I visited a university mobility group that works with a local association of blind people. They want a guide robot that looks like a wheeled suitcase and leads a blind person along pavements and through public buildings. They will take ten a year.

**Use**
- The user walks on its right with the left hand on the handle, which must sit 850 to 1,100 mm above the floor.
- Ears are needed for traffic, so turn and stop cues mustn't rely on sound.
- The user must be able to start it, stop it and change its pace without looking.
- Speed is 4 km/h, and a charge has to last 3 hours.
- It meets ramps of 1 in 12 and kerbs of 30 mm, and must turn on the spot in lifts.
- A hand may lean on the handle with 100 N.
- If the user lets go, it stops and stays put, on a ramp too. If power fails at full speed on the level, it must stop within half a metre.
- Flat or switched off, it has to be wheeled home by hand.

**Limits**
- At most 550 mm long, 350 mm wide and 35 kg.
- Light rain and splashes, 0 to 35 °C.
- Staff must reach the electronics without tools.

**Equipment the customer's software needs**
- A 16-channel all-round lidar, 103 mm across and 72 high.
- Depth cameras: one of 124 x 29 x 26 mm looking forward, two of 90 x 25 x 25 looking sideways.
- A computer of 205 x 187 x 60 mm (19 V, 90 W) and a graphics computer of 96 x 96 x 56 (12 V, 50 W).
- A satellite antenna of 50 x 74 x 22 mm with a clear view of the sky.

**Money**
Aim for 9,000 euros a robot without the sensors and computers. One-off tooling has to be paid back within the first ten.

**Our means**
We have the usual machine shop, sheet-metal shop, welding and assembly. Our suppliers cover castings, mouldings, printing, rubber, extrusions, springs, circuit boards and coatings.

## Design

**What the street asks of it**

I plan for 30 kg, so the weight is 294 N, taken as half on each axle. A ramp of 1 in 12 pulls back with about 24 N, which is 1.2 N m on each of two driven wheels of 100 mm radius.

The kerb governs. To push a 200 mm wheel over a 30 mm edge takes √(100² − 70²)/70 = 1.02 times the load on it. With 147 N on the front axle that is 150 N, or 7.5 N m on each driven wheel. For a kerb met at full speed I take a blow of 3 kN on one front wheel, an estimate still to be tested.

**Turning on the spot without castors**

Two driven wheels at the rear steer by their difference in speed, so the front must slide sideways. Two castors side by side in 350 mm may each sweep a circle of 175 mm. That allows a wheel of about 120 mm with 27 mm of trail, and it needs 1.73 times its load at the kerb. A single middle castor could be larger, but would leave a tripod that tips easily.

I choose omni wheels of the full 200 mm. Each has two rows of 18 rubber rollers, half a pitch apart, so that one row fills the other's gaps. With axles 278 mm apart the robot is 478 mm long.

**Motors inside the wheels**

Geared motors in the chassis would have to share the 162 mm between the wheel hubs, and their gearboxes would resist being pushed by hand. Gearless outer-rotor motors fit inside the wheels. Each is rated at 10 N m, with 20 at peak, against the 7.5 needed. They run at 106 rpm at 4 km/h; the drive allows 113.

The shell turns on a 6904 and a 6001 bearing. The axle is 17 mm thick where it is clamped, and its 9 mm bore carries the leads. The kerb's blow of 3 kN brings it to about 380 MPa at the end of its flat, at or above the yield of C45, so it is of quenched and tempered 42CrMo4, which yields at about 750 MPa. A stainless plate bears on its flat to take the torque, and the flat's closed ends keep the wheel on.

**The front axles take the blows**

A blow on the outer roller row acts 52 mm from the axle block. On the 14 mm axle, 3,000 N x 52 mm gives about 580 MPa. Quenched and tempered 42CrMo4 yields at about 750 MPa; plain carbon steel would bend. That covers a single blow; how many the axle survives, with the sharp corner where its collar meets the block, must be worked out before release. Each axle is pinched in a milled, slit block, with a circlip behind.

**A chassis under the suitcase, a frame inside it**

An 8 mm aluminium deck on two 10 mm rails and three slotted-profile cross members ties the wheels together. At 6 mm the kerb's blow would bring its front overhang close to its yield; the stress falls with the square of the thickness, so 8 mm leaves (6/8)² = 0.56 of it. Four turned pillars pass through the case floor and carry the inner frame, so the shell takes no drive load. Two profile uprights join a floor plate, a shelf and a top plate. The battery stands low in front and the main computer upright in the middle.

**A case without moulds**

Injection moulds for two shells this size would be shared by only ten robots, so the tooling limit rules them out. Steel sheet of 1 mm over the case's 0.6 m² would weigh about 4.8 kg, against 1.6 kg for 2.5 mm ASA, and would use up much of the mass allowance. The ASA is cut and grooved by laser and folded hot. Folding leaves the corners open, so printed PA12 caps are riveted over them.

The left wheels reach about 60 mm above the lid's lower edge and stand only 11 mm from it at the nearest, so a swinging lid would hit them. The lid therefore hangs on loose-pin hinges. With two hasps open and two pins drawn, it tips 9 degrees and lifts off by hand.

**A handle that carries a cable**

A telescopic handle would need a cable that follows it. I fix two pairs of 6063 tubes instead, 12 x 17 mm inside 15 x 20, standing on the floor plate. I size them for 100 N from the side as well. Shared by both tubes over the 425 mm above the upper clamp, that gives about 67 MPa; on one tube alone it gives 133 MPa. Both are below the alloy's yield of about 170 MPa.

The grip has four buttons in a cross. Stop stands highest and has a domed head. Three vibrating pads, on top and at both sides, give the cues, and a touch electrode knows when the hand has gone.

**Eyes above the case**

The lidar stands on a pedestal over the three cameras, and pins fix its heading. Steel posts carry the head from the top plate through a roof opening with a raised rim. The satellite antenna sits higher, on a bought clamp and a ball arm of 170 mm on the front tube. That lifts it just above the grip; on a 57 mm arm the grip would hide the sky to its right up to about 45 degrees.

**Power, stopping and heat**

The electronics add up to 177 W on their nameplates. With converter losses and driving I estimate 215 W, so a pack of 25.2 V and 28 Ah (706 Wh) lasts 3.3 hours.

Letting go brakes the wheels through the motor controller, which then holds them. The stop button, a broken handle cable or a silent processor opens a separate loop. Relays then short the motors through resistors. I estimate 85 N of braking for each m/s, so 30 kg stops from 1.11 m/s in 30 x 1.11/85 = 0.39 m if the tyres don't slip. A rotary switch opens two brake leads of each motor for wheeling by hand.

A fan draws about 60 m³/h in through floor slots and out through a rear louvre. At 180 W the air warms by about 9 K.

**How the pieces are made**

- Flat plates are laser cut, and trays are folded. Threads are tapped in the plate, so its thickness must give them enough turns.
- Axles, hubs and motor shells are turned, with a shell's bearing and magnet seats cut in one chucking.
- Profiles and tubes are sawn and drilled. The rim trim and the bevelled handle tubes need extrusion dies, which count as tooling.
- Housings, caps and grip are PA12 powder prints, which need no tool.
- Tyres and the 72 rollers are compression moulded, because rubber needs a mould, and these are far smaller than moulds for the case.
- Stators, magnet rings, bearings, locks, hinges, fan, converters, controller and connectors are bought. Our own circuit boards cover power, handle, buttons and motor sensing.

**Cables, assembly and service**

Motor leads leave the hollow axles, hang in a drip loop and plug into sealed sockets in the case floor. The handle cable runs down the front tube and leaves by an open notch at its foot.

The chassis comes first, then the case body and the complete inner frame, bolted through from below. Handle, head, battery, lid and wheels follow. For larger repairs the left upright unbolts sideways, and the boards come out to the left.

The sensor head opens by hand, where socket screws would call for a tool: its cap snaps off, and two knurled screws hold the housing. The rod antennas' leads must be cut 200 mm longer than their way, so that the housing can be lifted off over the lidar; that slack isn't in the model yet.

**Check against the brief**

- **Size:** met, at 478 mm long (limit 550) and 313 mm wide over the wheel hubs (limit 350); room for belts and parking brakes, beside the wheels or in the 37 mm of width left, is still to be shown.
- **Handle height:** met, with the grip's middle at 985 mm, between 850 and 1,100.
- **Mass:** met by calculation, about 30 kg; belts, brakes and stronger parts must stay within the 5 kg left.
- **Speed and 1 in 12 ramp:** met on motor ratings, with 113 rpm against 106 and 10 N m a wheel against 1.2.
- **Turning on the spot:** met by the wheel layout, in a circle of about 0.8 m round the middle of the rear axle; the room it needs in a lift is to be tested, and so is the scrub once belts turn the front wheels, which stand 10 mm nearer the middle.
- **Three hours:** to be tested, at 0 °C too; the margin is about 9%, or 20 W. Two parking brakes of some 10 W each would use it up, so their current must be cut back once they have lifted.
- **30 mm kerb:** missed without help. The torque is there, but the tyres would need a friction of about 1.0. At speed, a blow on a single roller can bend its 3 mm pin or mark a hub bearing before the axle yields. A guarded belt on each side must drive the front wheel too, which cuts the friction needed to about 0.7, at its highest when the rear wheels climb with three quarters of the weight on them; the climb is to be tested, on a wet kerb above all. Larger roller pins and hub bearings, and the hubs and rows to hold them, must be worked out for the blow.
- **100 N on the handle:** met downwards, since the grip lies 71 mm from the middle line, inside the track's 127. Missed for level pushes: the robot tips sideways at about 294 x 127/985 = 38 N, and lengthways at about 41 N. Even 35 kg standing 350 mm wide, with the grip at 850 mm, would tip at 343 x 175/850 = 71 N, so nothing within the limits bears 100 N level. The buyer must either allow about 500 mm between the wheels both ways (2 x 100 x 850/343 = 496) or limit leaning to downwards, with users trained for it; how they keep their balance must be tried.
- **Stopping within half a metre:** 0.39 m estimated without slip, or 35 x 1.11/85 = 0.46 m at the full 35 kg, which leaves the relays 0.04 s to drop; to be tested, since braking unloads the rear tyres. With belts and parking brakes added, it must not pitch forward either: the resistors alone pull with 85 x 1.11 = 94 N at first, so the parking brakes must drop after a short delay.
- **Staying put on a ramp:** to be tested with the controller on; missed without drive power. It then creeps at 24/85 = 0.3 m/s unless the hand holds it, because there is no parking brake. Each drive wheel needs a spring-applied one of 2 N m, since 35 kg would call for 343/12 x 0.1/2 = 1.4 N m. Current lifts it, or a hand lever that keeps the drive off; it will cost some running time.
- **Wheeling by hand, and controls and cues by touch:** wheeling is met, as the motors have no gears and the rotary switch frees them; once parking brakes are fitted, wheeling needs their lever too, and the belts' drag is to be tried. Controls and cues are in place but not proven: start lies 7 mm from the higher stop, so blind users must try both buttons and pads, and the buttons must move apart if a finger catches two.
- **Access without tools:** met for the battery, the boards inside the case, most units on the shelf and, once the rod antennas' leads have their slack, the sensor head. Missed for the main computer, the lidar's interface box and the satellite receiver, which stand behind trays, and for the grip and wheel motors; these need tools. Captive hand screws must hold the left upright and the trays, so that none drops on a live board; how they draw back far enough for a tray to slide out has to be worked out. Whether grip and motors count is for the buyer to say.
- **Heat:** about 44 °C inside at 35 °C outside, to be tested. Sun on the dark shell must be added, and the sum compared with what the computers and pack allow.
- **Rain:** to be tested. The case is vented and meant for splashes only.
- **Equipment and sky view:** all of it fits. The antenna stands clear above the grip, but the user's arm and body still hide part of the sky to its right, so reception is to be tested, and so is how still the long arm holds it on rough paving. The front handle tube hides about 15 degrees of the lidar's view to the right rear, the rear tube 6 more, and the two rod antennas about 4 each.
- **Cost:** not costed, so neither the 9,000 euros nor the payback of tooling within ten robots is shown; the rubber moulds and three extrusion dies must be priced too. Laser-cut sheet, powder prints, sawn profile and bought units serve it.

**Not yet safe to lean on**

The model that follows still lacks the belts, the parking brakes with their lever, the stronger roller pins and hub bearings, the slack in the rod antennas' leads, and the hand screws for upright and trays. All of them hold up its release, and so do the front axles' life under repeated blows, still to be worked out, and the buyer's word on leaning.

design.py (build123d, millimetres) builds the pieces and their assembly, and ends with product, the parts list, where each made piece names the folder of its shop programs. Its other words: bodies: what moves as one, the first standing still; joins: how the copies of a body hold; joints: a tree, each at 0 in the pose drawn; stops: copies that meet at the end of a range; rolls: how it runs on the floor; cables: drawn only; order: each copy with the way it comes from, and how far; show: about six seconds of the product at work; along: threaded on before the wire is fixed; carries: the load of its use; yearly: how many are made in a year; spec: the ratings, loads, sizes and flows of such a product; drives: what moves each axis. Part 1 of 5:

FILE: design.py
"""It travels towards -y; its left side is +x."""

import functools
import math

from build123d import *


LEFT, RIGHT, REAR, FRONT, UP, DOWN = (1, 0, 0), (-1, 0, 0), (0, 1, 0), (0, -1, 0), (0, 0, 1), (0, 0, -1)
BOTH = (1, -1)
LOW, HIGH = (Align.CENTER, Align.CENTER, Align.MIN), (Align.CENTER, Align.CENTER, Align.MAX)
PITCH = {2: 0.4, 3: 0.5, 4: 0.7, 5: 0.8, 6: 1.0, 8: 1.25}
CLEAR = {2: 2.4, 3: 3.4, 4: 4.5, 5: 5.5, 6: 6.6}
TRIPOD_D, TRIPOD_PITCH, TRIPOD_CLEAR = 6.35, 1.27, 6.8  # 1/4-20 UNC
TAPPING_PILOT = {2.2: 1.7, 2.9: 2.2}
RIVET_HOLE = {2.5: 2.6, 3: 3.1, 4: 4.2}
WASHER_M6 = (6.4, 12, 1.6)
PIN_SLIP = 0.1  # on the hole that a locating pin enters
LEAD_IN = 0.5
DRILL_POINT = math.tan(math.radians(20)) / 2  # its length, for each mm of diameter

# Running gear
WHEEL_D = 200
AXLE_Z = WHEEL_D / 2
FRONT_AXLE_Y, REAR_AXLE_Y = -138, 140
OMNI_X, DRIVE_X = 117, 127  # middles of the wheels
OMNI_TURN = {1: 0, -1: 5}

# Chassis
DECK_Z, DECK_T, DECK_W, DECK_Y = 120, 8, 160, (-183, 180)
RAIL_X, RAIL_T, RAIL_H, RAIL_Y = 66, 10, 45, (-112, 100)
RAIL_SCREW_Y = (-104, -24, 24, 74)
CROSS_Y, CROSS_Z = (-48, 0, 48), 88
BLOCK_X, BLOCK_T, BLOCK_Y, BLOCK_H = 50, 25, (-45, 25), 50
BLOCK_SCREW_Y, PINCH_Y, BLOCK_SLIT, SLIT_END = (-36, -18), 16, 1.5, -22  # the slit runs on past the bore, so that the jaws spring
CLAMP_X, CLAMP_W, CLAMP_L, CLAMP_GAP, CLAMP_PLATE_T, CLAMP_PLATE_L = 57, 40, 76, 0.5, 10, 50
CLAMP_NOTCH_W = 12
CLAMP_SCREWS = [(a * 10, b * 15.5) for a in BOTH for b in BOTH]
CLAMP_MOUNTS = [(a * 10, b * 30) for a in BOTH for b in BOTH]
PROFILE, PROFILE_LIP = 20, 1.6  # 20 x 20 aluminium profile, slot 6
PROFILE_SLOT = [(3.1, 10), (3.1, 8.4), (5.5, 8.4), (5.5, 6.6), (2.8, 3.9)]

# Hub motor: z runs outward along the axle, from the middle of the tyre
TYRE_STRETCH, BEAD_SQUEEZE = 1.4, 0.8  # moulded 2% small in the bore, and wider than the rim
TYRE_W, TYRE_ROUND, TYRE_HOLES, TYRE_HOLE_D, TYRE_HOLE_R = 46, 16, 20, 11, 81
TREAD = [(3, 98.8), (9, 98.6)]  # place and root radius of the grooves
RIM_R, RIM_HALF, FLANGE_R, FLANGE_T = 66, 17, 70, 4
SHELL_R, SHELL_BACK, SHELL_FLOOR, SHELL_BORE_R, BOSS_R, BOSS_END = 62, -30.5, -27, 54, 22, -46
MAGNET_R, MAGNET_Z, IRON_T, AIR_GAP, POLES = 56, (-16, 12), 2.5, 0.6, 30
STATOR_R, STATOR_BORE_R, YOKE_R, SHOE_R, STATOR_Z, SLOTS, TOOTH_W = 50, 32, 36, 47.5, (-15, 11), 27, 5
COIL_R, COIL_END, COIL_W = (36.5, 46.5), 4, 8.2
CARRIER_END, CARRIER_LIP_R, CARRIER_RECESS_R, CARRIER_WEB = -19.4, 34, 25, -7
SPOKE_WINDOW_R, SPOKE_W = (13, 23), 9
COVER_STEPS = [(44, 26.5), (28, 28.5), (11, 29.5)]  # radius and height of the raised hub
COVER_SCREW_R, COVER_SCREWS, SPIGOT_END, SPIGOT_BORE_R = 61, 6, 12.5, 51
O_RING_D, O_RING_CORD, O_RING_Z, O_GROOVE_W, O_GROOVE_R = 109.6, 1.5, 14.8, 2, 54.8
AXLE_D, AXLE_END, AXLE_FLAT, AXLE_BORE, AXLE_BORE_END = 17, -85, 7, 9, -17
AXLE_FLAT_Z = (AXLE_END + 5, CLAMP_X + CLAMP_W / 2 - DRIVE_X)  # shut at both ends, so that the clamp plate keeps the wheel on
STATOR_PIN_D, STATOR_PIN_L, STATOR_PIN_OUT, STATOR_PIN_ANGLE = 3, 8, 1.5, 120  # under a tooth; it clocks the slots to the Hall sensors
COLLAR_D, CARRIER_SEAT_D, WIRE_SLOT, WIRE_SLOT_W = 26, 15, (-25.5, -9), 8.5
KEY_W, KEY_L, KEY_Z, KEY_DEEP, KEYWAY_TO = 5, 16, 2, 3, 9.8  # DIN 6885 A
CLIP_T, CLIP_GROOVE_D, CLIP_GROOVE_W = 1, 14.3, 1.1  # DIN 471
LEAD_SPOTS, POTTING_L = [(-2.3, -1.5, 2.2), (0, -1.5, 2.2), (2.3, -1.5, 2.2), (0, 2, 3)], 15  # three phases and the sensor cable in the axle
BEARINGS, BALL_ROW_D = {6001: (12, 28, 8), 6904: (20, 37, 9)}, 4.8  # with contact seals and C3 play; their balls
SEAT_GRIP, END_PLAY = {6001: 0.013, 6904: 0.014}, 0.1  # on the radius: the outer rings turn, and are pressed up to a shoulder into N7 seats, which stay tight when the aluminium is warm
SEAT_SLIP = 0.006  # on the radius: the motor's inner rings stand still, and slide on ground g6 seats
WAVE_BORE, WAVE_D, WAVE_T, WAVE_H, WHEEL_FLOAT = 21.4, 25.6, 0.3, 1.4, 0.4  # a wave washer loads both bearings with 40 N; a side blow moves the wheel outward only
SEAL_BORE, SEAL_D, SEAL_W, SEAL_RAMP = 19, 32, 7, 20  # lip seal 19 x 32 x 7: it passes clear over the shank and its flat, and up a ramp on to its track
BOARD_T = 1.6
HALL_R, HALL_ARC, HALL_SCREW_R, HALL_SCREW_ANGLES = (25.5, 50), (-70, 30), 29.2, (-55, 15)
HALL_SENSOR_R, HALL_SENSORS = 48.4, (-60, -20, 20)  # at every third slot
THERMISTOR_AT = (44, 180 / SLOTS)  # radius and angle: in the slot between two coils
ENCODER_R, ENCODER_T, READER_SCREWS = (16, 21), 2, [(27.5, 5), (27.5, -5)]

# Omni wheel: z runs outward along the axle, from between the rows
ROLLERS, ROLLER_D, ROLLER_L, ROW_Z, STAGGER = 18, 19, 21, 10, 30
ROLLER_R = (WHEEL_D - ROLLER_D) / 2
BUSH_D, BUSH_BORE, BUSH_L, PIN_D, PIN_L = 5, 3.1, 21.6, 3, 28
TOOTH_R, ROLLER_SLOT_W, ROLLER_SLOT_R, TOOTH_RIVET_R = 97, 22.2, 80, 85.5
SKIN_T, CORE_T, CORE_WINDOW_D, CORE_WINDOW_R = 1.5, 3, 38, 54
ROW_T = CORE_T + 2 * SKIN_T
OMNI_RIM_R, OMNI_RIM_T, OMNI_RIM_SLOPE = (68, 89), 5, 4
HUB_D, HUB_Z, HUB_FLANGE_D, HUB_SHOULDER_D, HUB_SCREW_R, FACE_BORE = 34, (-19, 11), 56, 25, 23, 20
HUB_FLANGE = ROW_Z - ROW_T / 2
OUTER_BEARING_Z, SLEEVE_D = -3, 16
WASHER_D, WASHER_BORE, WASHER_T = 16, 8.4, 3
STUB_D, STUB_COLLAR_D, STUB_THREAD_Z = 14, 16, (4.5, 18.5)
STUB_TAIL, STUB_GROOVE_D = 4, 13.4  # behind the block, for a circlip DIN 471

# Case: two sheets folded hot, with riveted flaps; its pieces have their origin in its middle
CASE_W, CASE_L, CASE_H, CASE_Z = 166, 362, 460, 372
CASE_T, CASE_R, FLAP_L, FLAP_GAP, RELIEF = 2.5, 10, 34, 0.1, 2
ROOF = CASE_H / 2 - CASE_T - FLAP_GAP  # outside of the top and bottom walls, under the flaps
CASE_TOP, CASE_FLOOR = CASE_Z + ROOF, CASE_Z - ROOF + CASE_T
SEAM_X, SEAM_GAP, GASKET_T = 28, 1.5, 2.5
FLOOR_EDGE_X = {-1: 70, 1: 72}  # the whole floor belongs to the body, so that the lid lifts out between frame and wheels
LID_TILT, LID_LIFT = 9, 500
RIB_PITCH, RIB_W, RIB_DEEP, ROOF_RIBS = 5.5, 0.8, 0.3, 41
CAP_T, CAP_R = 2.5, 65
CAP_RIVETS = {-1: {"end": [(37, 39)], "top": [(37, 39)], "side": [(39, 39)]},
              1: {"end": [(25, 40), (47.5, 14)], "top": [(24, 39), (47.5, 19)], "side": [(40, 40)]}}  # from the corner, on body and lid
FLAP_RIVETS = [(x, y) for x in (-6, 17) for y in (-158, 158)]
RIM_GLUE_X, RIM_GLUE_T, RIM_WALL = (-5.5, -1.5), 1.5, 1.2  # the channel for the rim strip's glue
RIM_STRIP = [(-6.5, 0), (RIM_GLUE_X[0], 0), (RIM_GLUE_X[0], -RIM_GLUE_T), (RIM_GLUE_X[1], -RIM_GLUE_T), (RIM_GLUE_X[1], 0), (0.75, 0), (0.75, -0.3), (3.5, -0.3), (3.5, -1.5),
             (RIM_GLUE_X[1] + RIM_WALL, -1.5), (RIM_GLUE_X[1] + RIM_WALL, -RIM_GLUE_T - RIM_WALL), (-6.5, -RIM_GLUE_T - RIM_WALL)]
RIM_LONG, RIM_SHORT = 420, 330
LOCK_X, LOCK_Z, LOCK_W, LOCK_H, LOCK_T = -10.5, 137, 43, 73, 5
LOCK_RIVETS = [(a * 17.5, b * 32.5) for a in BOTH for b in BOTH]
BUTTON_Y, BUTTON_D, BUTTON_TRAVEL, STAPLE_Y, STAPLE_T = 13, 19, 5, -18, 2
BOLT_W, BOLT_NOSE, STAPLE_PLAY = 4.9, (1.2, 2.4), 0.7  # the bolt's tapered nose finds the staple with the gasket unsqueezed, and draws it home; the staple's play is all towards a tighter seam
HASP_X, HASP_LIFT, HASP_L, HASP_W, HASP_T, KEEPER_RIVETS = 33, 4.5, 55, 16, 1.5, [(3, 17.5), (3, -17.5)]
STRIP_X, STRIP_H, STRIP_T = (-51, 14), 360, 1.5
STRIP_RIVETS = [(-45, z) for z in (-102, -76, 91, 117)]
HINGE_Z, HINGE_L, HINGE_W, HINGE_T, HINGE_KNUCKLE, HINGE_PIN, HINGE_PLAY = 110, 50, 40, 1.2, 5, 2.6, 0.3
HINGE_HOLES = [(11, -17), (14, 0), (11, 17)]
FAN_AT, FAN_S, FAN_T, FAN_PITCH, FAN_BORE, FAN_HUB = (-32, 123), 80, 25, 71.5, 76.4, 35
GUARD_T, GUARD_RINGS, GUARD_GAP = 1, (13, 20.5, 28, 35.5), 6
LOUVRE_T, LOUVRE_BORE, BLADE_DEEP, BLADE_T, BLADE_PITCH, BLADE_SLOPE = 14, 72, 9, 1.2, 8, 35  # it sheds rain, and holds the fan's hub off the opening
SOCKET_AT, SOCKET_D, SOCKET_REACH = (-32, -60), 16, 8  # round panel sockets M16 x 1; the charger's is in the rear wall
MOTOR_SOCKETS, PLUG_D, PLUG_END, DECK_WINDOW = [(s * 15, 135) for s in BOTH], 18.5, 48, (66, 46)  # the plugs stand out 23 under the deck
SWITCH_AT, SWITCH_CUT, SWITCH_FLANGE = (-6, 61), (25, 11), (29, 16)
SWITCH_GASKET_T, SWITCH_SEAT, SWITCH_LAND = 1, 0.7, 35  # the gasket, free and squeezed; the roof's grooves stop short of it on both sides
FREEWHEEL_AT, CAM_PLATE, CAM_PITCH, CAM_SHAFT_D, CAM_KNOB = (-35, -12), (48, 5), 36, 10, (29, 34, 20)  # a cam switch in the rear wall
CAM_BODY, CAM_BASE, CAM_STAGE, CAM_STAGES, CAM_SINK, CAM_TAP = 43, 18, 9.6, 3, 4.5, 12
SPEAKER_AT, SPEAKER_D, SPEAKER_H, GRILLE_D, GRILLE_PITCH = (-5, 188), 40, 16, 4.5, 7  # high in the rear wall, towards the user
GROMMET_D, GROMMET_BORE, HEAD_GROMMET = 25, 19, (-5, -61)
ROOF_OPENING, COAMING_T, COAMING_FLANGE = ((-32, 20), (-140, -48)), 2, 4  # under the head, for its posts and cables
INLET_X, INLET_Y, INLET_L, INLET_W = (-25, 43), range(-108, 109, 12), 36, 5  # in the floor, between and beside the rails
AIR_WINDOW_Y = (-94, 62)  # in the floor plate; it reaches out in front of the main computer

# Inner frame
FLOOR_RAIL_X, FLOOR_RAIL_Y = (-60, 10), (-150, 110)
CASE_BOLTS = [(x, y) for x in FLOOR_RAIL_X for y in (-90, 90)]
FLOOR_RAIL_SCREWS = [(x, y) for x in FLOOR_RAIL_X for y in (-45, 45)]
SPACER_D, SPACER_SPIGOT_D, PILOT_D, PILOT_L = 24, 18, 8, 2.5
FRAME_X = (-74, 76)
FLOOR_Z, FLOOR_T, FLOOR_Y = CASE_FLOOR + PROFILE, 6, (-170, 166)
FLOOR_TOP = FLOOR_Z + FLOOR_T
SHELF_Z, SHELF_T, SHELF_Y = 411, 5, (-166, 158)
SHELF_TOP = SHELF_Z + SHELF_T
SHELF_SLOT_Y, SHELF_SLOT_X, SHELF_SLOT_W = 58, [(-42, 20), (48, 70)], 15
TOP_Z, TOP_T, TOP_Y = 563, 6, (-162, 92)
TOP_SLOT = (-5, 61)
UPRIGHT_X = (-60, 66)
BRACKET_LEG, BRACKET_T, BRACKET_HOLE, BRACKET_GUSSET = 28, 3, 18, 2.5
BRACKET_FEET = [(x, s * (PROFILE / 2 + BRACKET_HOLE)) for x in UPRIGHT_X for s in BOTH]
TRAY_T, TRAY_R, TRAY_FOOT, TRAY_SCREW_X = 2, 2, 24, 16
TRAY_X, TRAY_Y, TRAY_H, TRAY_SCREW_Y = 22, (-80, 122), 212, (-70, 20, 110)
EAR_Y, EAR_W, EAR_NUT_HOLE = 64, 22, 5.4  # two ears tie the tray's top to the shelf; the saddle screws pass on both sides of them
FRONT_TRAY_X, FRONT_TRAY_Y, FRONT_TRAY_SCREW_Y = 38, (-158, -92), (-146, -104)
STANDOFF_D, STANDOFF_L = 4.2, 8  # clinch nuts take the same hole

# Equipment; places on the trays are (y, z)
PACK_SIZE, PACK_Y, STRAP_X = (138, 64, 200), -133, (35, -35)
CRADLE_FLOOR, CRADLE_SEAT, CRADLE_H, CRADLE_WALL, STRAP_W, STRAP_T = 9, 3, 22, 3, 20, 1.5
CRADLE_SCREWS = [(a * 57, PACK_Y + b * 20) for a in BOTH for b in BOTH]
COMPUTER_Y, COMPUTER_Z, COMPUTER_X = (-68, 119), (177, 382), (-41, 19)
COMPUTER_SCREWS = [(y, z) for y in (-50, 62) for z in (192, 368)]
COMPUTER_PORTS = [(-30, -58), (-14, -58), (-30, 58), (-14, 58), (4, -58), (4, 95)]
CONTROLLER_AT, CONTROLLER_SIZE, CONTROLLER_HOLES = (0, 232), (140, 50), [(a * 66, b * 21) for a in BOTH for b in BOTH]
POWER_AT, POWER_SIZE = (-4, 323), (140, 120)
POWER_HOLES = [(u, b * v) for u, v in ((-65.5, 55.5), (0, 42), (65.5, 55.5)) for b in BOTH]
POWER_PLUGS = {"pack": (-56, 46, 16), "drive": (-34, -48, 16), "left brake": (17, -53, 11), "right brake": (49, -53, 11), "switch": (43, 53, 11), "enable": (12, 22, 7),
               "freewheel": (37, 22, 7), "charger": (50, 38, 11), 19: (62, 2, 11), 12: (62, 16, 11), 5: (62, 30, 11)}  # place on the board, and height
HANDLE_PLUGS = {"grip": (6, 41, 7), "enable": (6, -43, 7), "usb": (27, 16, 5)}
HANDLE_BOARD_AT, HANDLE_BOARD_SIZE, HANDLE_BOARD_HOLES = (-125, 489), (60, 100), [(a * 25.5, b * 45.5) for a in BOTH for b in BOTH]
CONVERTER_Y, CONVERTER_Z, CONVERTER_SIZE, CONVERTER_EARS, CONVERTER_FOOT = 102, {19: 232, 12: 291, 5: 350}, (36, 40, 22), 24, 2
RESISTOR_AT, RESISTOR_EARS = (62, 130), 25
DEVICES = {  # on the shelf: middle, size, distance of the two screws, sockets on top
    "Graphics computer": ((3, 0), (96, 96, 56), 70, [(-30, -40), (-12, -40), (6, -40), (-12, 40), (30, 40)]),
    "Router": ((-30, 114), (56, 76, 32), 50, [(-18, -24), (-8, -24), (12, -4), (12, 10)]),
    "Network switch": ((40, 114), (60, 76, 26), 50, [(-18, -26), (-18, -12), (-18, 2), (0, -26), (18, 24)]),
    "Lidar interface": ((-42, -130), (56, 62, 26), 40, [(0, -12), (-16, 12), (14, 12)]),
    "Satellite receiver": ((12, -134), (42, 54, 18), 36, [(-10, -14), (8, 12)]),
    "USB hub": ((12, -86), (44, 34, 16), 20, [(-15, -8), (0, -8), (15, -8), (-10, 8), (10, 8)]),
    "Inertial unit": ((-30, -82), (26, 26, 12), 16, [(0, 0)]),
    "Audio amplifier": ((59, -79), (28, 22, 12), 12, [(-7, 0), (7, 0)]),
}
PORT_DEEP = 4

# Sensor head
HEAD_Z, HEAD_H, HEAD_WALL, HEAD_ROOF, HEAD_EDGE = 620, 40, 2, 3, 4
HEAD_FRONT, HEAD_HALF = -194, 63
HEAD_SPLAY, HEAD_CORNER_Y, HEAD_BACK, HEAD_BACK_HALF, HEAD_BLEND = 11, -52, -42, 40, 4.5
HEAD_SCREW_X, HEAD_FEET = 35, [(24, -158), (-24, -158), (40, -50)]  # the screws are in the rear wall
HAND_SCREW = (3, 8, 6, 5, 12, 7.5)  # thread and its length, collar and its height, knob and the height of its top
SENSOR_PLATE_T, HEAD_BASE_T, HEAD_BASE = 6, 6, ((-42, 42), (-160, -42))
BASE_SCREWS = [(s * x, y) for x, y in ((35, -153), (26, -53)) for s in BOTH]  # clear of the lidar, so that a driver reaches them from above
POSTS, POST_FLATS, POST_STUD, POST_TAP = [(x, y) for x in (-22, 10) for y in (-130, -82)], 10, 10, 12
CAMERAS = {"front": (124, 29, 26), "side": (90, 25, 25)}
CAMERA_ROUND, CAMERA_WINDOW, CAMERA_RIM = (3, 5), (11, 6), 1.75  # front and rear edges; by how much a window is smaller than its camera
CAMERA_LIP, CAMERA_PLAY, SIDE_CAMERA_Y = 1, 0.2, -124
CAMERA_LENSES = {"front": [(-48, 8), (-12, 8), (11, 11), (48, 8)], "side": [(-32, 8), (-10, 12), (17, 8), (32, 7)]}
CAMERA_SCREW_X, CAMERA_FOOT, CAMERA_FOOT_W, CAMERA_FOOT_SCREWS = 22.5, 17, 57, (11.5, 18)  # side cameras: two M3 at the back
CAMERA_TAP, TRIPOD_SCREW_L, FENCE_X, FENCE_PIN_L = 6.5, 12.7, 30, 12  # front camera: 1/4-20 underneath, and two pins behind it
LIDAR_Y, LIDAR_D, LIDAR_H, LIDAR_WINDOW = -106, 103, 72, (19, 57)
LIDAR_DOWELS, LIDAR_TAP, LIDAR_SCREW_L, DOWEL_D, DOWEL_L = 88.9, 7.1, 47.6, 4, 8  # base of a 16-channel lidar: 1/4-20 and two dowels
LIDAR_TURN, GLAND_D, GLAND_R, GLAND_Z = 45, 8, 59, 7.5  # its cable leaves the side of its base, to the right rear
HOOD_R, HOOD_W, HOOD_H = 75.5, 14, 15  # over the gland and the cable's bend
LIDAR_PLATE_D, LIDAR_PLATE_T, PEDESTAL_D, PEDESTAL_PIN_R = 100, 4, 40, 14
LIDAR_COLLAR_D, LIDAR_COLLAR_H, COLLAR_FOOT, LIDAR_CAP_D, LIDAR_CAP_T = 110, 19, 5, 108, 2
COLLAR_PLAY, COLLAR_CORD, COLLAR_SEAL_Z, COLLAR_GROOVE = 0.3, 2, 15.7, (1.6, 2.7)  # an O-ring on the lidar's base band, squeezed 20%
CAP_PLAY, CAP_BARB, CAP_BARB_ARC, CAP_RAMP = 0.2, 0.3, 14, 30
ROD_X, ROD_Z, ROD_ELBOW, ROD_L, ROD_D, ROD_TILT = 24, 646, 22, 76, 7, {1: 0, -1: 24}

# Handle
TUBE_X, TUBE_Y = -71, 64
LOWER_TUBE, UPPER_TUBE = (15, 20, 3, 1.3), (12, 17, 2.1, 1.2)  # width, length, corner bevel, wall
LOWER_TUBE_Z, UPPER_TUBE_Z = (FLOOR_TOP, 820), (770, 982)  # the lower tubes stand on the floor plate
WIRE_EXIT_D, WIRE_EXIT_BORE, WIRE_EXIT_H = 7, 4.5, 4.5  # an open notch in the tube's foot, where it is not bent: the handle cable leaves the front tube there, and the rear one drains
TUBE_RIVETS = [(-1, 813), (-1, 804), (-1, 795), (1, 804)]  # face and height
HOLDER_T, HOLDER_L, HOLDER_H, HOLDER_SCREW_Y, HOLDER_MOUNT_Y = 16, 44, 25, 16, 7
SADDLE_H, SADDLE_BACK, SADDLE_GAP, SADDLE_HEEL = 20, 1.5, 1, 2.5
HOLDER_MOUNTS = [(TUBE_X + (LOWER_TUBE[0] + HOLDER_T) / 2, a * TUBE_Y + b * HOLDER_MOUNT_Y) for a in BOTH for b in BOTH]
TUBE_CUT = (-62.5, -11, 17)  # opening round a tube: its inner edge in x, and its ends from the tube's axis
COAX_D, COAX_AT, COAX_HIGH = 3, (0, 11.7), (-9.2, 0)  # the antenna lead, from the front tube's axis: in the collar, and between the clamp's jaws
COLLAR_H, SEALANT_W, SEALANT_Z = 6, 1.5, (2.5, 5.5)
GRIP_Z, GRIP_L, GRIP_R, GRIP_BLOCK_L, GRIP_DROP, GRIP_WAIST = 985, 162, 14.5, 34, 16, 12.5
GRIP_BLEND = 8
GRIP_SCREWS = [(1, -8), (1, -22), (-1, -22)]  # outer or inner face of a block, and height
CHANNEL_W, CHANNEL_Y, CHANNEL_Z = 12, (-44, 28), (-9.5, 6)  # for the wires
DRAIN_D, DRAIN_Y = 3, (-41, 26)  # at both ends of the channel
COVER_SCREW_Y, PILLAR = (-22, 34), (10, 7.2)  # the front screw stands in a pillar, the rear one beyond the channel
PAD_L, PAD_W, PAD_T, FOAM_T, PAD_SEAT, TOP_PAD_Y, SIDE_PAD_Y = 36, 12, 5.5, 2, 9.5, -9, 10
VIBRATOR_D, VIBRATOR_T, VIBRATOR_SLOT, ELECTRODE = 8, 2.7, (10, 4), (10, 36, 0.3)  # a vibrator passes its slot on edge
BUTTONS_Y, BUTTON_BOARD, BUTTON_BOARD_Z, BUTTON_BOARD_SCREW, SWITCH_H = -47, (16, 38), 6, 15.8, 8
SWITCH_BODY, BUTTON_WINDOW, TERMINAL_ROOM = (6, 6, 3.5), 7.2, (9.8, 1.6)
BUTTONS = [(0, -8.6, 0), (0, 8.6, 0), (3.6, 0, 90), (-3.6, 0, 90)]  # faster, slower, stop, start
STOP_BUTTON, STOP_H, STOP_HEAD = 2, 9.5, (5.5, 2.5)  # stop stands highest and has a domed head: a finger knows it, and meets it first

# Satellite antenna
CRAB_Z, CRAB_H, CRAB_REACH, BAND_Z, BAND_H = 833, 24, 47, 851, 12
JAW_PINS, JAW_PIN_D, JAW_PIN_HEAD = [(21, 0), (0, -12.5)], 4, (7, 0.8)
BALL_D, BALL_AT, STUD_SEAT, STEM_D = 15, (48, -136, 971), 25, 6  # so high that the grip hides no sky
THUMB_WHEEL_D, THUMB_WHEEL_H, THUMB_FLUTES = 26, 13, 18
DISH_D, DISH_H, DISC_D, DISC_T, DISH_LIP = 122, 12, 104, 2, 1.5
DISH_SEAM, DISH_SEAM_ANGLE = 0.6, 26
GNSS_SIZE, GNSS_EARS = (50, 50, 22), 30

# Metric screws go in with medium thread lock.
SCREWS = {
    "Rail screw": ("ISO7380", 5, 16), "Cross screw": ("ISO7380", 5, 20), "Block screw": ("ISO7380", 6, 16), "Pinch screw": ("ISO4762", 5, 45),
    "Clamp screw": ("ISO4762", 6, 25), "Case bolt": ("ISO4762", 5, 55), "Cover screw": ("ISO7380", 4, 12), "Hall screw": ("ISO7380", 3, 6),
    "Reader screw": ("ISO4762", 2, 5), "Hub screw": ("ISO4762", 4, 16), "Bracket screw": ("ISO7380", 5, 8), "Top screw": ("ISO7380", 5, 16),
    "Tray screw": ("ISO7380", 4, 8), "Board screw": ("ISO7380", 3, 6), "Converter screw": ("ISO7380", 3, 6), "Device screw": ("ISO7380", 3, 10),
    "Holder screw": ("ISO7380", 4, 14), "Saddle screw": ("ISO4762", 4, 30), "Post screw": ("ISO7380", 6, 16), "Fan screw": ("ISO4762", 4, 50),
    "Floor screw": ("ISO4762", 4, 20), "Base screw": ("ISO7380", 4, 12), "Camera screw": ("ISO7380", 3, 6), "Antenna screw": ("ISO7380", 4, 12),
    "Grip screw": ("TAPPING", 2.9, 9.5), "Grip cover screw": ("TAPPING", 2.9, 16), "Button screw": ("TAPPING", 2.2, 6.5),
    "Freewheel screw": ("ISO7380", 4, 12), "Ear screw": ("ISO7380", 4, 10),
}
RIVETS = {"Lock rivet": (2.5, LOCK_T + CASE_T + STRIP_T), "Tooth rivet": (2.5, ROW_T), "Rim rivet": (2.5, ROW_T + OMNI_RIM_T)}
# In the plastic shell the rivets are semi-tubular, and their ends are rolled over on to a washer or the lock strip
BACKING, TOP_RIVET_SINK = {4: (4.3, 8, 0.5), 3: (3.2, 9, 0.8)}, 0.5
ROLLED_RIVETS = {"Cap rivet": (4, 8, CAP_T + CASE_T + BACKING[4][2]), "Top cap rivet": (4, 10, CAP_T - TOP_RIVET_SINK + 2 * CASE_T + FLAP_GAP + BACKING[4][2]),
                 "Flap rivet": (3, 8, 2 * CASE_T + FLAP_GAP + BACKING[3][2]), "Strip rivet": (3, 6, CASE_T + STRIP_T)}  # diameter, length as bought, grip
BLIND_RIVET_D, BLIND_RIVET_HEAD, BLIND_RIVET_RIM, BLIND_RIVET_CROWN, BLIND_RIVET_BULB, BLIND_RIVET_MANDREL = 3, 6.3, 0.45, 1.3, 4.3, 2
BLIND_RIVETS = {"Hinge rivet": HINGE_T + CASE_T, "Keeper rivet": HASP_T + CASE_T, "Tube rivet": (LOWER_TUBE[1] - UPPER_TUBE[1]) / 2 + UPPER_TUBE[3]}


def on(point, axis=UP, x_dir=None):
    """The place at a point whose z runs along the axis."""
    return Location(Plane(origin=point, z_dir=axis, x_dir=x_dir))


def polar(radius, angle):
    return radius * math.cos(math.radians(angle)), radius * math.sin(math.radians(angle))


def ring_of(radius, count, first=0):
    return [polar(radius, first + 360 * k / count) for k in range(count)]


def outline(points, plane=Plane.XY):
    """A closed sketch through (u, v) or (u, v, corner radius)."""
    with BuildSketch(plane) as sketch:
        with BuildLine():
            Polyline(*[p[:2] for p in points], close=True)
        make_face()
        for u, v, radius in (p for p in points if len(p) == 3):
            fillet(sketch.vertices().sort_by_distance((u, v, 0))[0], radius)
    return sketch.sketch


def panel(us, vs, radius, plane=Plane.XY):
    """A rectangle between two pairs of limits, with round corners."""
    return outline([(us[a], vs[b], radius) for a, b in ((0, 0), (1, 0), (1, 1), (0, 1))], plane)


def block(xs, ys, zs, mode=Mode.ADD):
    with Locations((min(xs), min(ys), min(zs))):
        Box(abs(xs[1] - xs[0]), abs(ys[1] - ys[0]), abs(zs[1] - zs[0]), align=Align.MIN, mode=mode)


def span(size, middle=0):
    return middle - size / 2, middle + size / 2


def holes(points, d, depth, axis=UP):
    """Holes that enter at the points, from the side to which the axis points."""
    with Locations(*[on(p, axis) for p in points]):
        Cylinder(d / 2, depth, align=HIGH, mode=Mode.SUBTRACT)


def tapped(points, thread, depth, axis=UP):
    """Blind threads, drilled three pitches deeper."""
    holes(points, thread, depth, axis)
    holes(points, thread - PITCH[thread], depth + 3 * PITCH[thread], axis)


def level(points, z):
    return [(x, y, z) for x, y in points]


def round_cuts(cuts):
    """Round holes (u, v, diameter) in the open sketch."""
    for u, v, d in cuts:
        with Locations((u, v)):
            Circle(d / 2, mode=Mode.SUBTRACT)


def sized(points, d):
    return [(u, v, d) for u, v in points]


def about(middle, points):
    return [(middle[0] + u, middle[1] + v) for u, v in points]


# Chassis

BLOCK_MOUNTS = [(s * (BLOCK_X + BLOCK_T / 2), FRONT_AXLE_Y + y) for s in BOTH for y in BLOCK_SCREW_Y] + [(s * CLAMP_X + x, REAR_AXLE_Y + y) for s in BOTH for x, y in CLAMP_MOUNTS]
RAIL_MOUNTS = [(s * (RAIL_X + RAIL_T / 2), y) for s in BOTH for y in RAIL_SCREW_Y]
PILOT_SEAT = PILOT_L + 0.5


def make_deck_plate():
    with BuildPart() as deck:
        with BuildSketch():
            add(panel(span(DECK_W), DECK_Y, 4))
            round_cuts(sized(BLOCK_MOUNTS, CLEAR[6]) + sized(RAIL_MOUNTS + CASE_BOLTS, CLEAR[5]))
            with Locations((0, MOTOR_SOCKETS[0][1])):
                RectangleRounded(*DECK_WINDOW, 10, mode=Mode.SUBTRACT)
        extrude(amount=DECK_T)
        holes(level(CASE_BOLTS, DECK_T), PILOT_D, PILOT_SEAT)
        with Locations(*level(CASE_BOLTS, DECK_T - PILOT_SEAT)):
            Cone(0, PILOT_D / 2, DRILL_POINT * PILOT_D, align=HIGH, mode=Mode.SUBTRACT)
    return deck.part


def make_chassis_rail():
    """Lies flat: x along the robot, y up, with its top edge on y = 0."""
    with BuildPart() as rail:
        with BuildSketch():
            add(outline([(RAIL_Y[0], 0), (RAIL_Y[0], -RAIL_H / 2, 8), (CROSS_Y[0] - 22, -RAIL_H, 15), (CROSS_Y[-1] + 22, -RAIL_H, 15), (RAIL_Y[1], -RAIL_H / 2, 8), (RAIL_Y[1], 0)]))
        extrude(amount=RAIL_T)
        holes([(y, CROSS_Z - DECK_Z, RAIL_T) for y in CROSS_Y], CLEAR[5], RAIL_T)
        tapped([(y, 0, RAIL_T / 2) for y in RAIL_SCREW_Y], 5, 12, REAR)
    return rail.part


def profile_points():
    """Outline of the slotted profile."""
    side = [(PROFILE / 2 - 0.8, PROFILE / 2), *PROFILE_SLOT, *[(-u, v) for u, v in reversed(PROFILE_SLOT)], (0.8 - PROFILE / 2, PROFILE / 2)]
    return [(u * c - v * s, u * s + v * c) for c, s in ((1, 0), (0, 1), (-1, 0), (0, -1)) for u, v in side]


def profile_section():
    with BuildSketch() as section:
        add(outline(profile_points()))
        Circle((5 - PITCH[5]) / 2, mode=Mode.SUBTRACT)
    return section.sketch


PROFILE_TAP = 13


def make_cross_member():
    with BuildPart() as member:
        extrude(profile_section(), amount=2 * RAIL_X)
        holes([(0, 0, 2 * RAIL_X)], 5, PROFILE_TAP)
        holes([(0, 0, 0)], 5, PROFILE_TAP, DOWN)
    return member.part


BLOCK_TOP = DECK_Z - AXLE_Z


def make_axle_block():
    with BuildPart() as body:
        block(span(BLOCK_T), BLOCK_Y, (BLOCK_TOP - BLOCK_H, BLOCK_TOP))
        holes([(BLOCK_T / 2, 0, 0)], STUB_D, BLOCK_T, LEFT)
        chamfer(body.edges().filter_by(GeomType.CIRCLE), LEAD_IN)
        tapped([(0, y, BLOCK_TOP) for y in BLOCK_SCREW_Y], 6, 12)
        holes([(0, PINCH_Y, BLOCK_TOP)], 5, BLOCK_TOP)
        holes([(0, PINCH_Y, BLOCK_TOP - BLOCK_H)], CLEAR[5], BLOCK_H - BLOCK_TOP, DOWN)
        block(span(BLOCK_T), (SLIT_END, BLOCK_Y[1]), span(BLOCK_SLIT), Mode.SUBTRACT)
    return body.part


CLAMP_FOOT = CLAMP_GAP - AXLE_FLAT


def make_motor_clamp():
    with BuildPart() as clamp:
        block(span(CLAMP_W), span(CLAMP_L), (CLAMP_FOOT, BLOCK_TOP))
        with BuildSketch(Plane.YZ):
            with Locations((0, -AXLE_D / 2)):
                SlotCenterToCenter(AXLE_D, AXLE_D, rotation=90)
        extrude(amount=CLAMP_W / 2, both=True, mode=Mode.SUBTRACT)
        tapped(level(CLAMP_MOUNTS, BLOCK_TOP), 6, 12)
        tapped(level(CLAMP_SCREWS, CLAMP_FOOT), 6, 16, DOWN)
    return clamp.part


def make_clamp_plate():
    """Lies in the axle's flat, whose round end stands in its notch; its screws, drawn to 4 N m, hold three times the motor's peak torque."""
    with BuildPart() as plate:
        with BuildSketch():
            RectangleRounded(CLAMP_W, CLAMP_PLATE_L, 3)
            add(panel((-CLAMP_W, DRIVE_X + AXLE_FLAT_Z[0] - CLAMP_X + 0.4), span(CLAMP_NOTCH_W), 1), mode=Mode.SUBTRACT)
            round_cuts(sized(CLAMP_SCREWS, CLEAR[6]))
        extrude(amount=CLAMP_PLATE_T)
    return plate.part


def turned(profile):
    """The half section (radius, z) of a round piece."""
    return outline(profile, Plane.XZ)


SPACER_H = CASE_FLOOR - DECK_Z - DECK_T
PILOT_R = PILOT_D / 2 - 0.1
SPACER_FOOT = [(PILOT_R - 0.3, -PILOT_L), (PILOT_R, 0.3 - PILOT_L), (PILOT_R, 0), (SPACER_D / 2, 0)]
SPACER_TOP = [(SPACER_D / 2, SPACER_H - CASE_T), (SPACER_SPIGOT_D / 2, SPACER_H - CASE_T), (SPACER_SPIGOT_D / 2, SPACER_H - LEAD_IN), (SPACER_SPIGOT_D / 2 - LEAD_IN, SPACER_H),
              (PILOT_R, SPACER_H), (PILOT_R, SPACER_H + PILOT_L - 0.3), (PILOT_R - 0.3, SPACER_H + PILOT_L)]


def make_case_spacer():
    """Its spigot passes the case floor, so that the shell carries no drive load; its pilots enter the deck and the floor rail."""
    with BuildPart() as spacer:
        revolve(turned([(CLEAR[5] / 2, -PILOT_L), *SPACER_FOOT, *SPACER_TOP, (CLEAR[5] / 2, SPACER_H + PILOT_L)]), Axis.Z)
    return spacer.part


# Hub motor

SEAT_R = {size: d / 2 - SEAT_GRIP[size] for size, (_, d, _) in BEARINGS.items()}
INNER_SEAT = (SHELL_FLOOR - WAVE_H - BEARINGS[6904][2], SHELL_FLOOR - WAVE_H)
SHELL_OUTSIDE = [(RIM_R - LEAD_IN, RIM_HALF), (RIM_R, RIM_HALF - LEAD_IN), (RIM_R, -RIM_HALF), (FLANGE_R, -RIM_HALF), (FLANGE_R, -RIM_HALF - FLANGE_T),
                 (SHELL_R, -RIM_HALF - FLANGE_T), (SHELL_R, SHELL_BACK + 3), (SHELL_R - 3, SHELL_BACK), (BOSS_R, SHELL_BACK), (BOSS_R, BOSS_END + 1), (BOSS_R - 1, BOSS_END)]
SHELL_SEAL_SEAT = [(SEAL_D / 2 + LEAD_IN, BOSS_END), (SEAL_D / 2, BOSS_END + LEAD_IN), (SEAL_D / 2, BOSS_END + SEAL_W), (SEAL_D / 2 - 2, BOSS_END + SEAL_W)]
SHELL_INSIDE = [(SEAL_D / 2 - 2, INNER_SEAT[0]), (SEAT_R[6904], INNER_SEAT[0]), (SEAT_R[6904], SHELL_FLOOR - LEAD_IN), (SEAT_R[6904] + LEAD_IN, SHELL_FLOOR),
                (SHELL_BORE_R, SHELL_FLOOR), (SHELL_BORE_R, MAGNET_Z[0]), (MAGNET_R, MAGNET_Z[0]), (MAGNET_R, RIM_HALF - 1), (MAGNET_R + LEAD_IN, RIM_HALF)]


def make_motor_shell():
    with BuildPart() as shell:
        revolve(turned(SHELL_OUTSIDE + SHELL_SEAL_SEAT + SHELL_INSIDE), Axis.Z)
        tapped(level(ring_of(COVER_SCREW_R, COVER_SCREWS, 30), RIM_HALF), 4, 10)
    return shell.part


COVER_FACE = RIM_HALF + FLANGE_T
OUTER_SEAT = (RIM_HALF, RIM_HALF + BEARINGS[6001][2])
(HUB_RING_R, HUB_RING_Z), (HUB_CAP_R, HUB_CAP_Z), (HUB_EYE_R, HUB_EYE_Z) = COVER_STEPS
SPIGOT_R = MAGNET_R - 0.03
COVER_OUTSIDE = [(HUB_EYE_R - LEAD_IN, HUB_EYE_Z), (HUB_EYE_R, HUB_EYE_Z - LEAD_IN), (HUB_EYE_R, HUB_CAP_Z), (HUB_CAP_R - 1, HUB_CAP_Z), (HUB_CAP_R, HUB_CAP_Z - 1), (HUB_CAP_R, HUB_RING_Z),
                 (HUB_RING_R - 1.5, HUB_RING_Z), (HUB_RING_R, HUB_RING_Z - 1.5), (HUB_RING_R, COVER_FACE), (FLANGE_R - LEAD_IN, COVER_FACE), (FLANGE_R, COVER_FACE - LEAD_IN)]
COVER_SPIGOT = [(FLANGE_R, RIM_HALF), (SPIGOT_R, RIM_HALF), (SPIGOT_R, SPIGOT_END + LEAD_IN), (SPIGOT_R - LEAD_IN, SPIGOT_END)]
COVER_INSIDE = [(SPIGOT_BORE_R, SPIGOT_END), (SPIGOT_BORE_R, RIM_HALF), (SEAT_R[6001] + LEAD_IN, RIM_HALF), (SEAT_R[6001], RIM_HALF + LEAD_IN),
                (SEAT_R[6001], OUTER_SEAT[1]), (10, OUTER_SEAT[1]), (10, OUTER_SEAT[1] + 1)]


def make_motor_cover():
    with BuildPart() as cover:
        revolve(turned([(0, HUB_EYE_Z), *COVER_OUTSIDE, *COVER_SPIGOT, *COVER_INSIDE, (0, COVER_INSIDE[-1][1])]), Axis.Z)
        revolve(turned([(r, z) for r, zs in ((O_GROOVE_R, span(O_GROOVE_W, O_RING_Z)), (MAGNET_R, span(O_GROOVE_W, O_RING_Z)[::-1])) for z in zs]), Axis.Z, mode=Mode.SUBTRACT)
        holes(level(ring_of(COVER_SCREW_R, COVER_SCREWS, 30), COVER_FACE), CLEAR[4], FLANGE_T)
    return cover.part


JOURNAL_R, CARRIER_SEAT_R = BEARINGS[6001][0] / 2, CARRIER_SEAT_D / 2 + 0.015  # the carrier is pressed on
SHOULDER_Z, CLIP_GROOVE = OUTER_SEAT[0], (STATOR_Z[1], STATOR_Z[1] + CLIP_GROOVE_W)
AXLE_BORE_TIP = AXLE_BORE_END + DRILL_POINT * AXLE_BORE
SEAL_TRACK, WAVE_STEP = (BOSS_END - 1, INNER_SEAT[0] - LEAD_IN), (WAVE_BORE / 2 - 0.1, INNER_SEAT[1] + WHEEL_FLOAT)  # the step centres the wave washer, and ends the float
RAMP_FOOT = SEAL_TRACK[0] - (SEAL_BORE - AXLE_D) / 2 / math.tan(math.radians(SEAL_RAMP))
SHELL_JOURNAL_R, COVER_JOURNAL_R = (BEARINGS[size][0] / 2 - SEAT_SLIP for size in (6904, 6001))


def axle_inboard(stock=0.0):
    """With so much left on the faces that are ground."""
    track, seat = SEAL_BORE / 2 + stock, SHELL_JOURNAL_R + stock
    return [(AXLE_D / 2 - 1, AXLE_END), (AXLE_D / 2, AXLE_END + 2), (AXLE_D / 2, RAMP_FOOT), (track, SEAL_TRACK[0]), (track, SEAL_TRACK[1]),
            (seat, INNER_SEAT[0]), (seat, WAVE_STEP[1]), WAVE_STEP, (WAVE_STEP[0], SHELL_FLOOR), (COLLAR_D / 2, SHELL_FLOOR)]


def axle_outboard(stock=0.0):
    seat = COVER_JOURNAL_R + stock
    return [(COLLAR_D / 2, CARRIER_WEB), (CARRIER_SEAT_R, CARRIER_WEB), (CARRIER_SEAT_R, SHOULDER_Z - LEAD_IN), (CARRIER_SEAT_R - LEAD_IN, SHOULDER_Z), (seat, SHOULDER_Z),
            (seat, OUTER_SEAT[1] - LEAD_IN), (COVER_JOURNAL_R - LEAD_IN, OUTER_SEAT[1])]


def make_motor_axle():
    """Hollow for the leads, and stepped, so that no ring or lip is drawn over another one's seat; flat, lead slot and keyway all face down."""
    with BuildPart() as axle:
        revolve(turned([(0, AXLE_BORE_TIP), (AXLE_BORE / 2, AXLE_BORE_END), (AXLE_BORE / 2, AXLE_END), *axle_inboard(), *axle_outboard(), (0, OUTER_SEAT[1])]), Axis.Z)
        revolve(turned([(r, z) for r, way in zip((CLIP_GROOVE_D / 2, AXLE_D), BOTH) for z in CLIP_GROOVE[::way]]), Axis.Z, mode=Mode.SUBTRACT)
        block(span(AXLE_D), (-AXLE_D, -AXLE_FLAT), AXLE_FLAT_Z, Mode.SUBTRACT)
        with BuildSketch(Plane.XZ):
            with Locations((0, sum(WIRE_SLOT) / 2)):
                SlotOverall(WIRE_SLOT[1] - WIRE_SLOT[0], WIRE_SLOT_W, rotation=90)
        extrude(amount=COLLAR_D, mode=Mode.SUBTRACT)
        with BuildSketch(Plane.XZ.offset(CARRIER_SEAT_D / 2 - KEY_DEEP)):
            with Locations((0, KEY_Z)):
                SlotOverall(KEY_L, KEY_W, rotation=90)
        extrude(amount=KEY_W, mode=Mode.SUBTRACT)
    return axle.part


CARRIER_OUTSIDE = [(STATOR_BORE_R - LEAD_IN, STATOR_Z[1]), (STATOR_BORE_R, STATOR_Z[1] - LEAD_IN), (STATOR_BORE_R, STATOR_Z[0]), (CARRIER_LIP_R, STATOR_Z[0]), (CARRIER_LIP_R, CARRIER_END)]
CARRIER_INSIDE = [(CARRIER_RECESS_R, CARRIER_END), (CARRIER_RECESS_R, CARRIER_WEB), (CARRIER_SEAT_D / 2 + LEAD_IN, CARRIER_WEB),
                  (CARRIER_SEAT_D / 2, CARRIER_WEB + LEAD_IN), (CARRIER_SEAT_D / 2, STATOR_Z[1])]
HALL_SCREWS = [polar(HALL_SCREW_R, a) for a in HALL_SCREW_ANGLES]
STATOR_PIN = ((*polar(STATOR_BORE_R, STATOR_PIN_ANGLE), sum(STATOR_Z) / 2), (*polar(1, STATOR_PIN_ANGLE), 0))  # on the carrier's seat, and its axis


def spoke_windows():
    with BuildSketch() as windows:
        Circle(SPOKE_WINDOW_R[1])
        Circle(SPOKE_WINDOW_R[0], mode=Mode.SUBTRACT)
        for turn in (0, 90):
            Rectangle(2 * CARRIER_LIP_R, SPOKE_W, rotation=turn, mode=Mode.SUBTRACT)
        fillet(windows.vertices(), 3.5)
    return windows.sketch


def make_stator_carrier():
    with BuildPart() as carrier:
        revolve(turned(CARRIER_OUTSIDE + CARRIER_INSIDE), Axis.Z)
        extrude(spoke_windows(), amount=STATOR_Z[1], both=True, mode=Mode.SUBTRACT)
        block(span(KEY_W), (-KEYWAY_TO, 0), (CARRIER_WEB, STATOR_Z[1]), Mode.SUBTRACT)
        tapped(level(HALL_SCREWS, CARRIER_END), 3, 6, DOWN)
        tapped(level(READER_SCREWS, STATOR_Z[1]), 2, 5)
        holes(STATOR_PIN[:1], STATOR_PIN_D, STATOR_PIN_L - STATOR_PIN_OUT, STATOR_PIN[1])
    return carrier.part


def make_tyre():
    """Stretched over the rim; the cover then squeezes its beads against the shell's flange, and they carry the torque."""
    bead = RIM_HALF + BEAD_SQUEEZE
    half = [(RIM_R - TYRE_STRETCH, bead), (FLANGE_R + 0.2, bead), (FLANGE_R + 0.2, TYRE_W / 2 - 2.5), (FLANGE_R + 4.5, TYRE_W / 2), (WHEEL_D / 2, TYRE_W / 2, TYRE_ROUND)]
    with BuildPart() as tyre:
        with BuildSketch(Plane.XZ):
            add(outline(half + [(p[0], -p[1], *p[2:]) for p in reversed(half)]))
            with Locations(*[(root + 2, s * z) for z, root in TREAD for s in BOTH]):
                Rectangle(4, 1.5, mode=Mode.SUBTRACT)
        revolve(axis=Axis.Z)
        holes(level(ring_of(TYRE_HOLE_R, TYRE_HOLES, 9), TYRE_W / 2), TYRE_HOLE_D, TYRE_W)
    return tyre.part


def make_potting():
    """Seals the hollow axle round the leads, and takes their pull."""
    with BuildPart() as potting:
        with BuildSketch(Plane.XY.offset(AXLE_END)):
            Circle(AXLE_BORE / 2 - 0.02)
            round_cuts(LEAD_SPOTS)
        extrude(amount=POTTING_L)
    return potting.part

def make_stator():
    with BuildPart() as stator:
        with BuildSketch(Plane.XY.offset(STATOR_Z[0])):
            Circle(STATOR_R)
            Circle(SHOE_R, mode=Mode.SUBTRACT)
            with PolarLocations(STATOR_R, SLOTS, 180 / SLOTS):
                Rectangle(8, 2, mode=Mode.SUBTRACT)
            with PolarLocations((YOKE_R + SHOE_R) / 2, SLOTS):
                Rectangle(SHOE_R - YOKE_R + 1, TOOTH_W)
            Circle(YOKE_R)
            Circle(STATOR_BORE_R + 0.02, mode=Mode.SUBTRACT)
            with PolarLocations(STATOR_BORE_R, 1, STATOR_PIN_ANGLE):  # keyway
                Rectangle(2 * STATOR_PIN_OUT + 0.6, STATOR_PIN_D + 0.06, mode=Mode.SUBTRACT)
        extrude(amount=STATOR_Z[1] - STATOR_Z[0])
    return stator.part


def make_winding():
    stack = STATOR_Z[1] - STATOR_Z[0]
    with BuildPart() as coil:
        with BuildSketch(Plane.YZ.offset(COIL_R[0])):
            with Locations((0, sum(STATOR_Z) / 2)):
                RectangleRounded(COIL_W, stack + 2 * COIL_END, 3)
                Rectangle(TOOTH_W, stack, mode=Mode.SUBTRACT)
        extrude(amount=COIL_R[1] - COIL_R[0])
    with BuildPart() as winding:
        with PolarLocations(0, SLOTS):
            add(coil.part)
        with BuildSketch(Plane.XY.offset(STATOR_Z[0] - COIL_END + 0.5)):  # the links between the coils
            Circle(COIL_R[0] + 2)
            Circle(CARRIER_LIP_R + 0.5, mode=Mode.SUBTRACT)
        extrude(amount=2.5)
    return winding.part


def make_magnet_ring():
    with BuildPart() as ring:
        with BuildSketch(Plane.XY.offset(MAGNET_Z[0])):
            Circle(MAGNET_R - 0.02)
            Circle(STATOR_R + AIR_GAP, mode=Mode.SUBTRACT)
            with PolarLocations(MAGNET_R - IRON_T - 2, POLES):
                Rectangle(4, 1, mode=Mode.SUBTRACT)
        extrude(amount=MAGNET_Z[1] - MAGNET_Z[0])
    return ring.part


def make_hall_board():
    with BuildPart() as board:
        with BuildSketch():
            with BuildLine():
                inner, outer = (CenterArc((0, 0), r, HALL_ARC[0], HALL_ARC[1] - HALL_ARC[0]) for r in HALL_R)
                Line(inner @ 0, outer @ 0)
                Line(inner @ 1, outer @ 1)
            make_face()
            round_cuts(sized(HALL_SCREWS, 3.2))
        extrude(amount=BOARD_T)
    return board.part


def make_encoder_ring():
    with BuildPart() as ring:
        Cylinder(ENCODER_R[1], ENCODER_T, align=HIGH)
        Hole(ENCODER_R[0])
    return ring.part


def make_encoder_reader():
    with BuildPart() as reader:
        extrude(panel((14.5, 30.5), span(16), 1.5), amount=1.2)
        block(ENCODER_R, span(6), (0, 3.5))
        holes(level(READER_SCREWS, 1.2), CLEAR[2], 1.2)
    return reader.part


# Omni wheel

TOOTH_RIVETS = ring_of(TOOTH_RIVET_R, ROLLERS, 180 / ROLLERS)
HUB_SCREWS = ring_of(HUB_SCREW_R, 6)


def toothed_disc(bore, radius=TOOTH_R, screws=HUB_SCREWS):
    with BuildSketch() as disc:
        Circle(radius)
        with PolarLocations(ROLLER_SLOT_R + ROLLER_D, ROLLERS):
            RectangleRounded(2 * ROLLER_D, ROLLER_SLOT_W, 1, mode=Mode.SUBTRACT)
        round_cuts([(0, 0, bore)] + sized(screws, CLEAR[4]) + sized(TOOTH_RIVETS, RIVET_HOLE[2.5]))
    return disc.sketch


def make_omni_skin():
    with BuildPart() as skin:
        extrude(toothed_disc(HUB_D + 0.2), amount=SKIN_T)
    return skin.part


def make_omni_face():
    with BuildPart() as skin:
        extrude(toothed_disc(FACE_BORE), amount=SKIN_T)
    return skin.part


def make_omni_rim():
    """The raised edge of the dished face, with a short lug on each tooth."""
    with BuildPart() as rim:
        extrude(toothed_disc(2 * OMNI_RIM_R[0], OMNI_RIM_R[1], ()), amount=OMNI_RIM_T)
        chamfer(rim.faces().sort_by(Axis.Z)[-1].inner_wires().sort_by(SortBy.LENGTH)[-1].edges(), OMNI_RIM_SLOPE)
    return rim.part


def make_omni_core():
    """The roller pins lie in its notches, shut in by the skins."""
    with BuildPart() as core:
        with BuildSketch():
            add(toothed_disc(HUB_D + 0.2))
            with PolarLocations(ROLLER_R, ROLLERS):
                Rectangle(PIN_D + 0.1, PIN_L + 0.2, mode=Mode.SUBTRACT)
            round_cuts(sized(ring_of(CORE_WINDOW_R, 6, 30), CORE_WINDOW_D))
        extrude(amount=CORE_T)
    return core.part


def make_roller():
    """A barrel whose flank follows the wheel's circle."""
    end = math.sqrt((WHEEL_D / 2) ** 2 - (ROLLER_L / 2) ** 2) - ROLLER_R
    with BuildPart() as roller:
        with BuildSketch(Plane.XZ) as section:
            with BuildLine():
                ThreePointArc((end, -ROLLER_L / 2), (ROLLER_D / 2, 0), (end, ROLLER_L / 2))
                Polyline((end, ROLLER_L / 2), (BUSH_D / 2, ROLLER_L / 2), (BUSH_D / 2, -ROLLER_L / 2), (end, -ROLLER_L / 2))
            make_face()
            chamfer(section.vertices().group_by(Axis.X)[-1], 1)
        revolve(axis=Axis.Z)
    return roller.part


def make_roller_bush():
    with BuildPart() as bush:
        Cylinder(BUSH_D / 2, BUSH_L)
        Hole(BUSH_BORE / 2)
    return bush.part


HUB_SEAT_R, INNER_BEARING_TOP = SEAT_R[6001], HUB_Z[0] + BEARINGS[6001][2]
HUB_OUTBOARD = [(HUB_D / 2 - LEAD_IN, HUB_Z[1]), (HUB_D / 2, HUB_Z[1] - LEAD_IN), (HUB_D / 2, HUB_FLANGE), (HUB_FLANGE_D / 2, HUB_FLANGE)]
HUB_INBOARD = [(HUB_FLANGE_D / 2, -HUB_FLANGE), (HUB_D / 2, -HUB_FLANGE), (HUB_D / 2, HUB_Z[0] + LEAD_IN), (HUB_D / 2 - LEAD_IN, HUB_Z[0])]
HUB_INNER_SEAT = [(HUB_SEAT_R + LEAD_IN, HUB_Z[0]), (HUB_SEAT_R, HUB_Z[0] + LEAD_IN), (HUB_SEAT_R, INNER_BEARING_TOP), (HUB_SHOULDER_D / 2, INNER_BEARING_TOP)]
HUB_OUTER_SEAT = [(HUB_SHOULDER_D / 2, OUTER_BEARING_Z), (HUB_SEAT_R, OUTER_BEARING_Z), (HUB_SEAT_R, HUB_Z[1] - LEAD_IN), (HUB_SEAT_R + LEAD_IN, HUB_Z[1])]
HUB_TAPS = ring_of(HUB_SCREW_R, 360 // STAGGER)


def make_omni_hub():
    with BuildPart() as hub:
        revolve(turned(HUB_OUTBOARD + HUB_INBOARD + HUB_INNER_SEAT + HUB_OUTER_SEAT), Axis.Z)
        holes(level(HUB_TAPS, HUB_FLANGE), 4, 2 * HUB_FLANGE)
    return hub.part


SLEEVE_L, SLEEVE_BORE = OUTER_BEARING_Z - INNER_BEARING_TOP, BEARINGS[6001][0] + 0.2


def make_bearing_sleeve():
    with BuildPart() as sleeve:
        Cylinder(SLEEVE_D / 2, SLEEVE_L, align=LOW)
        Hole(SLEEVE_BORE / 2)
    return sleeve.part


def make_axle_washer():
    """Thick enough to bear on the bearing's inner ring alone."""
    with BuildPart() as washer:
        Cylinder(WASHER_D / 2, WASHER_T, align=LOW)
        Hole(WASHER_BORE / 2)
    return washer.part


STUB_END, STUB_SHOULDER, STUB_R = BLOCK_X - STUB_TAIL - OMNI_X, BLOCK_X + BLOCK_T - OMNI_X, STUB_D / 2 - 0.01
STUB_GROOVE = (BLOCK_X - OMNI_X - END_PLAY - CLIP_GROOVE_W, BLOCK_X - OMNI_X - END_PLAY)
STUB_RELIEF = (STUB_THREAD_Z[0], STUB_THREAD_Z[0] + 2.5, 3)  # from, to, radius
STUB_INBOARD = [(STUB_R - LEAD_IN, STUB_END), (STUB_R, STUB_END + LEAD_IN), (STUB_R, STUB_SHOULDER), (STUB_COLLAR_D / 2, STUB_SHOULDER)]
STUB_OUTBOARD = [(STUB_COLLAR_D / 2, HUB_Z[0]), (JOURNAL_R, HUB_Z[0]), (JOURNAL_R, STUB_THREAD_Z[0] - LEAD_IN), (JOURNAL_R - LEAD_IN, STUB_THREAD_Z[0]),
                 (4, STUB_THREAD_Z[0]), (4, STUB_THREAD_Z[1] - 0.8), (3.2, STUB_THREAD_Z[1])]
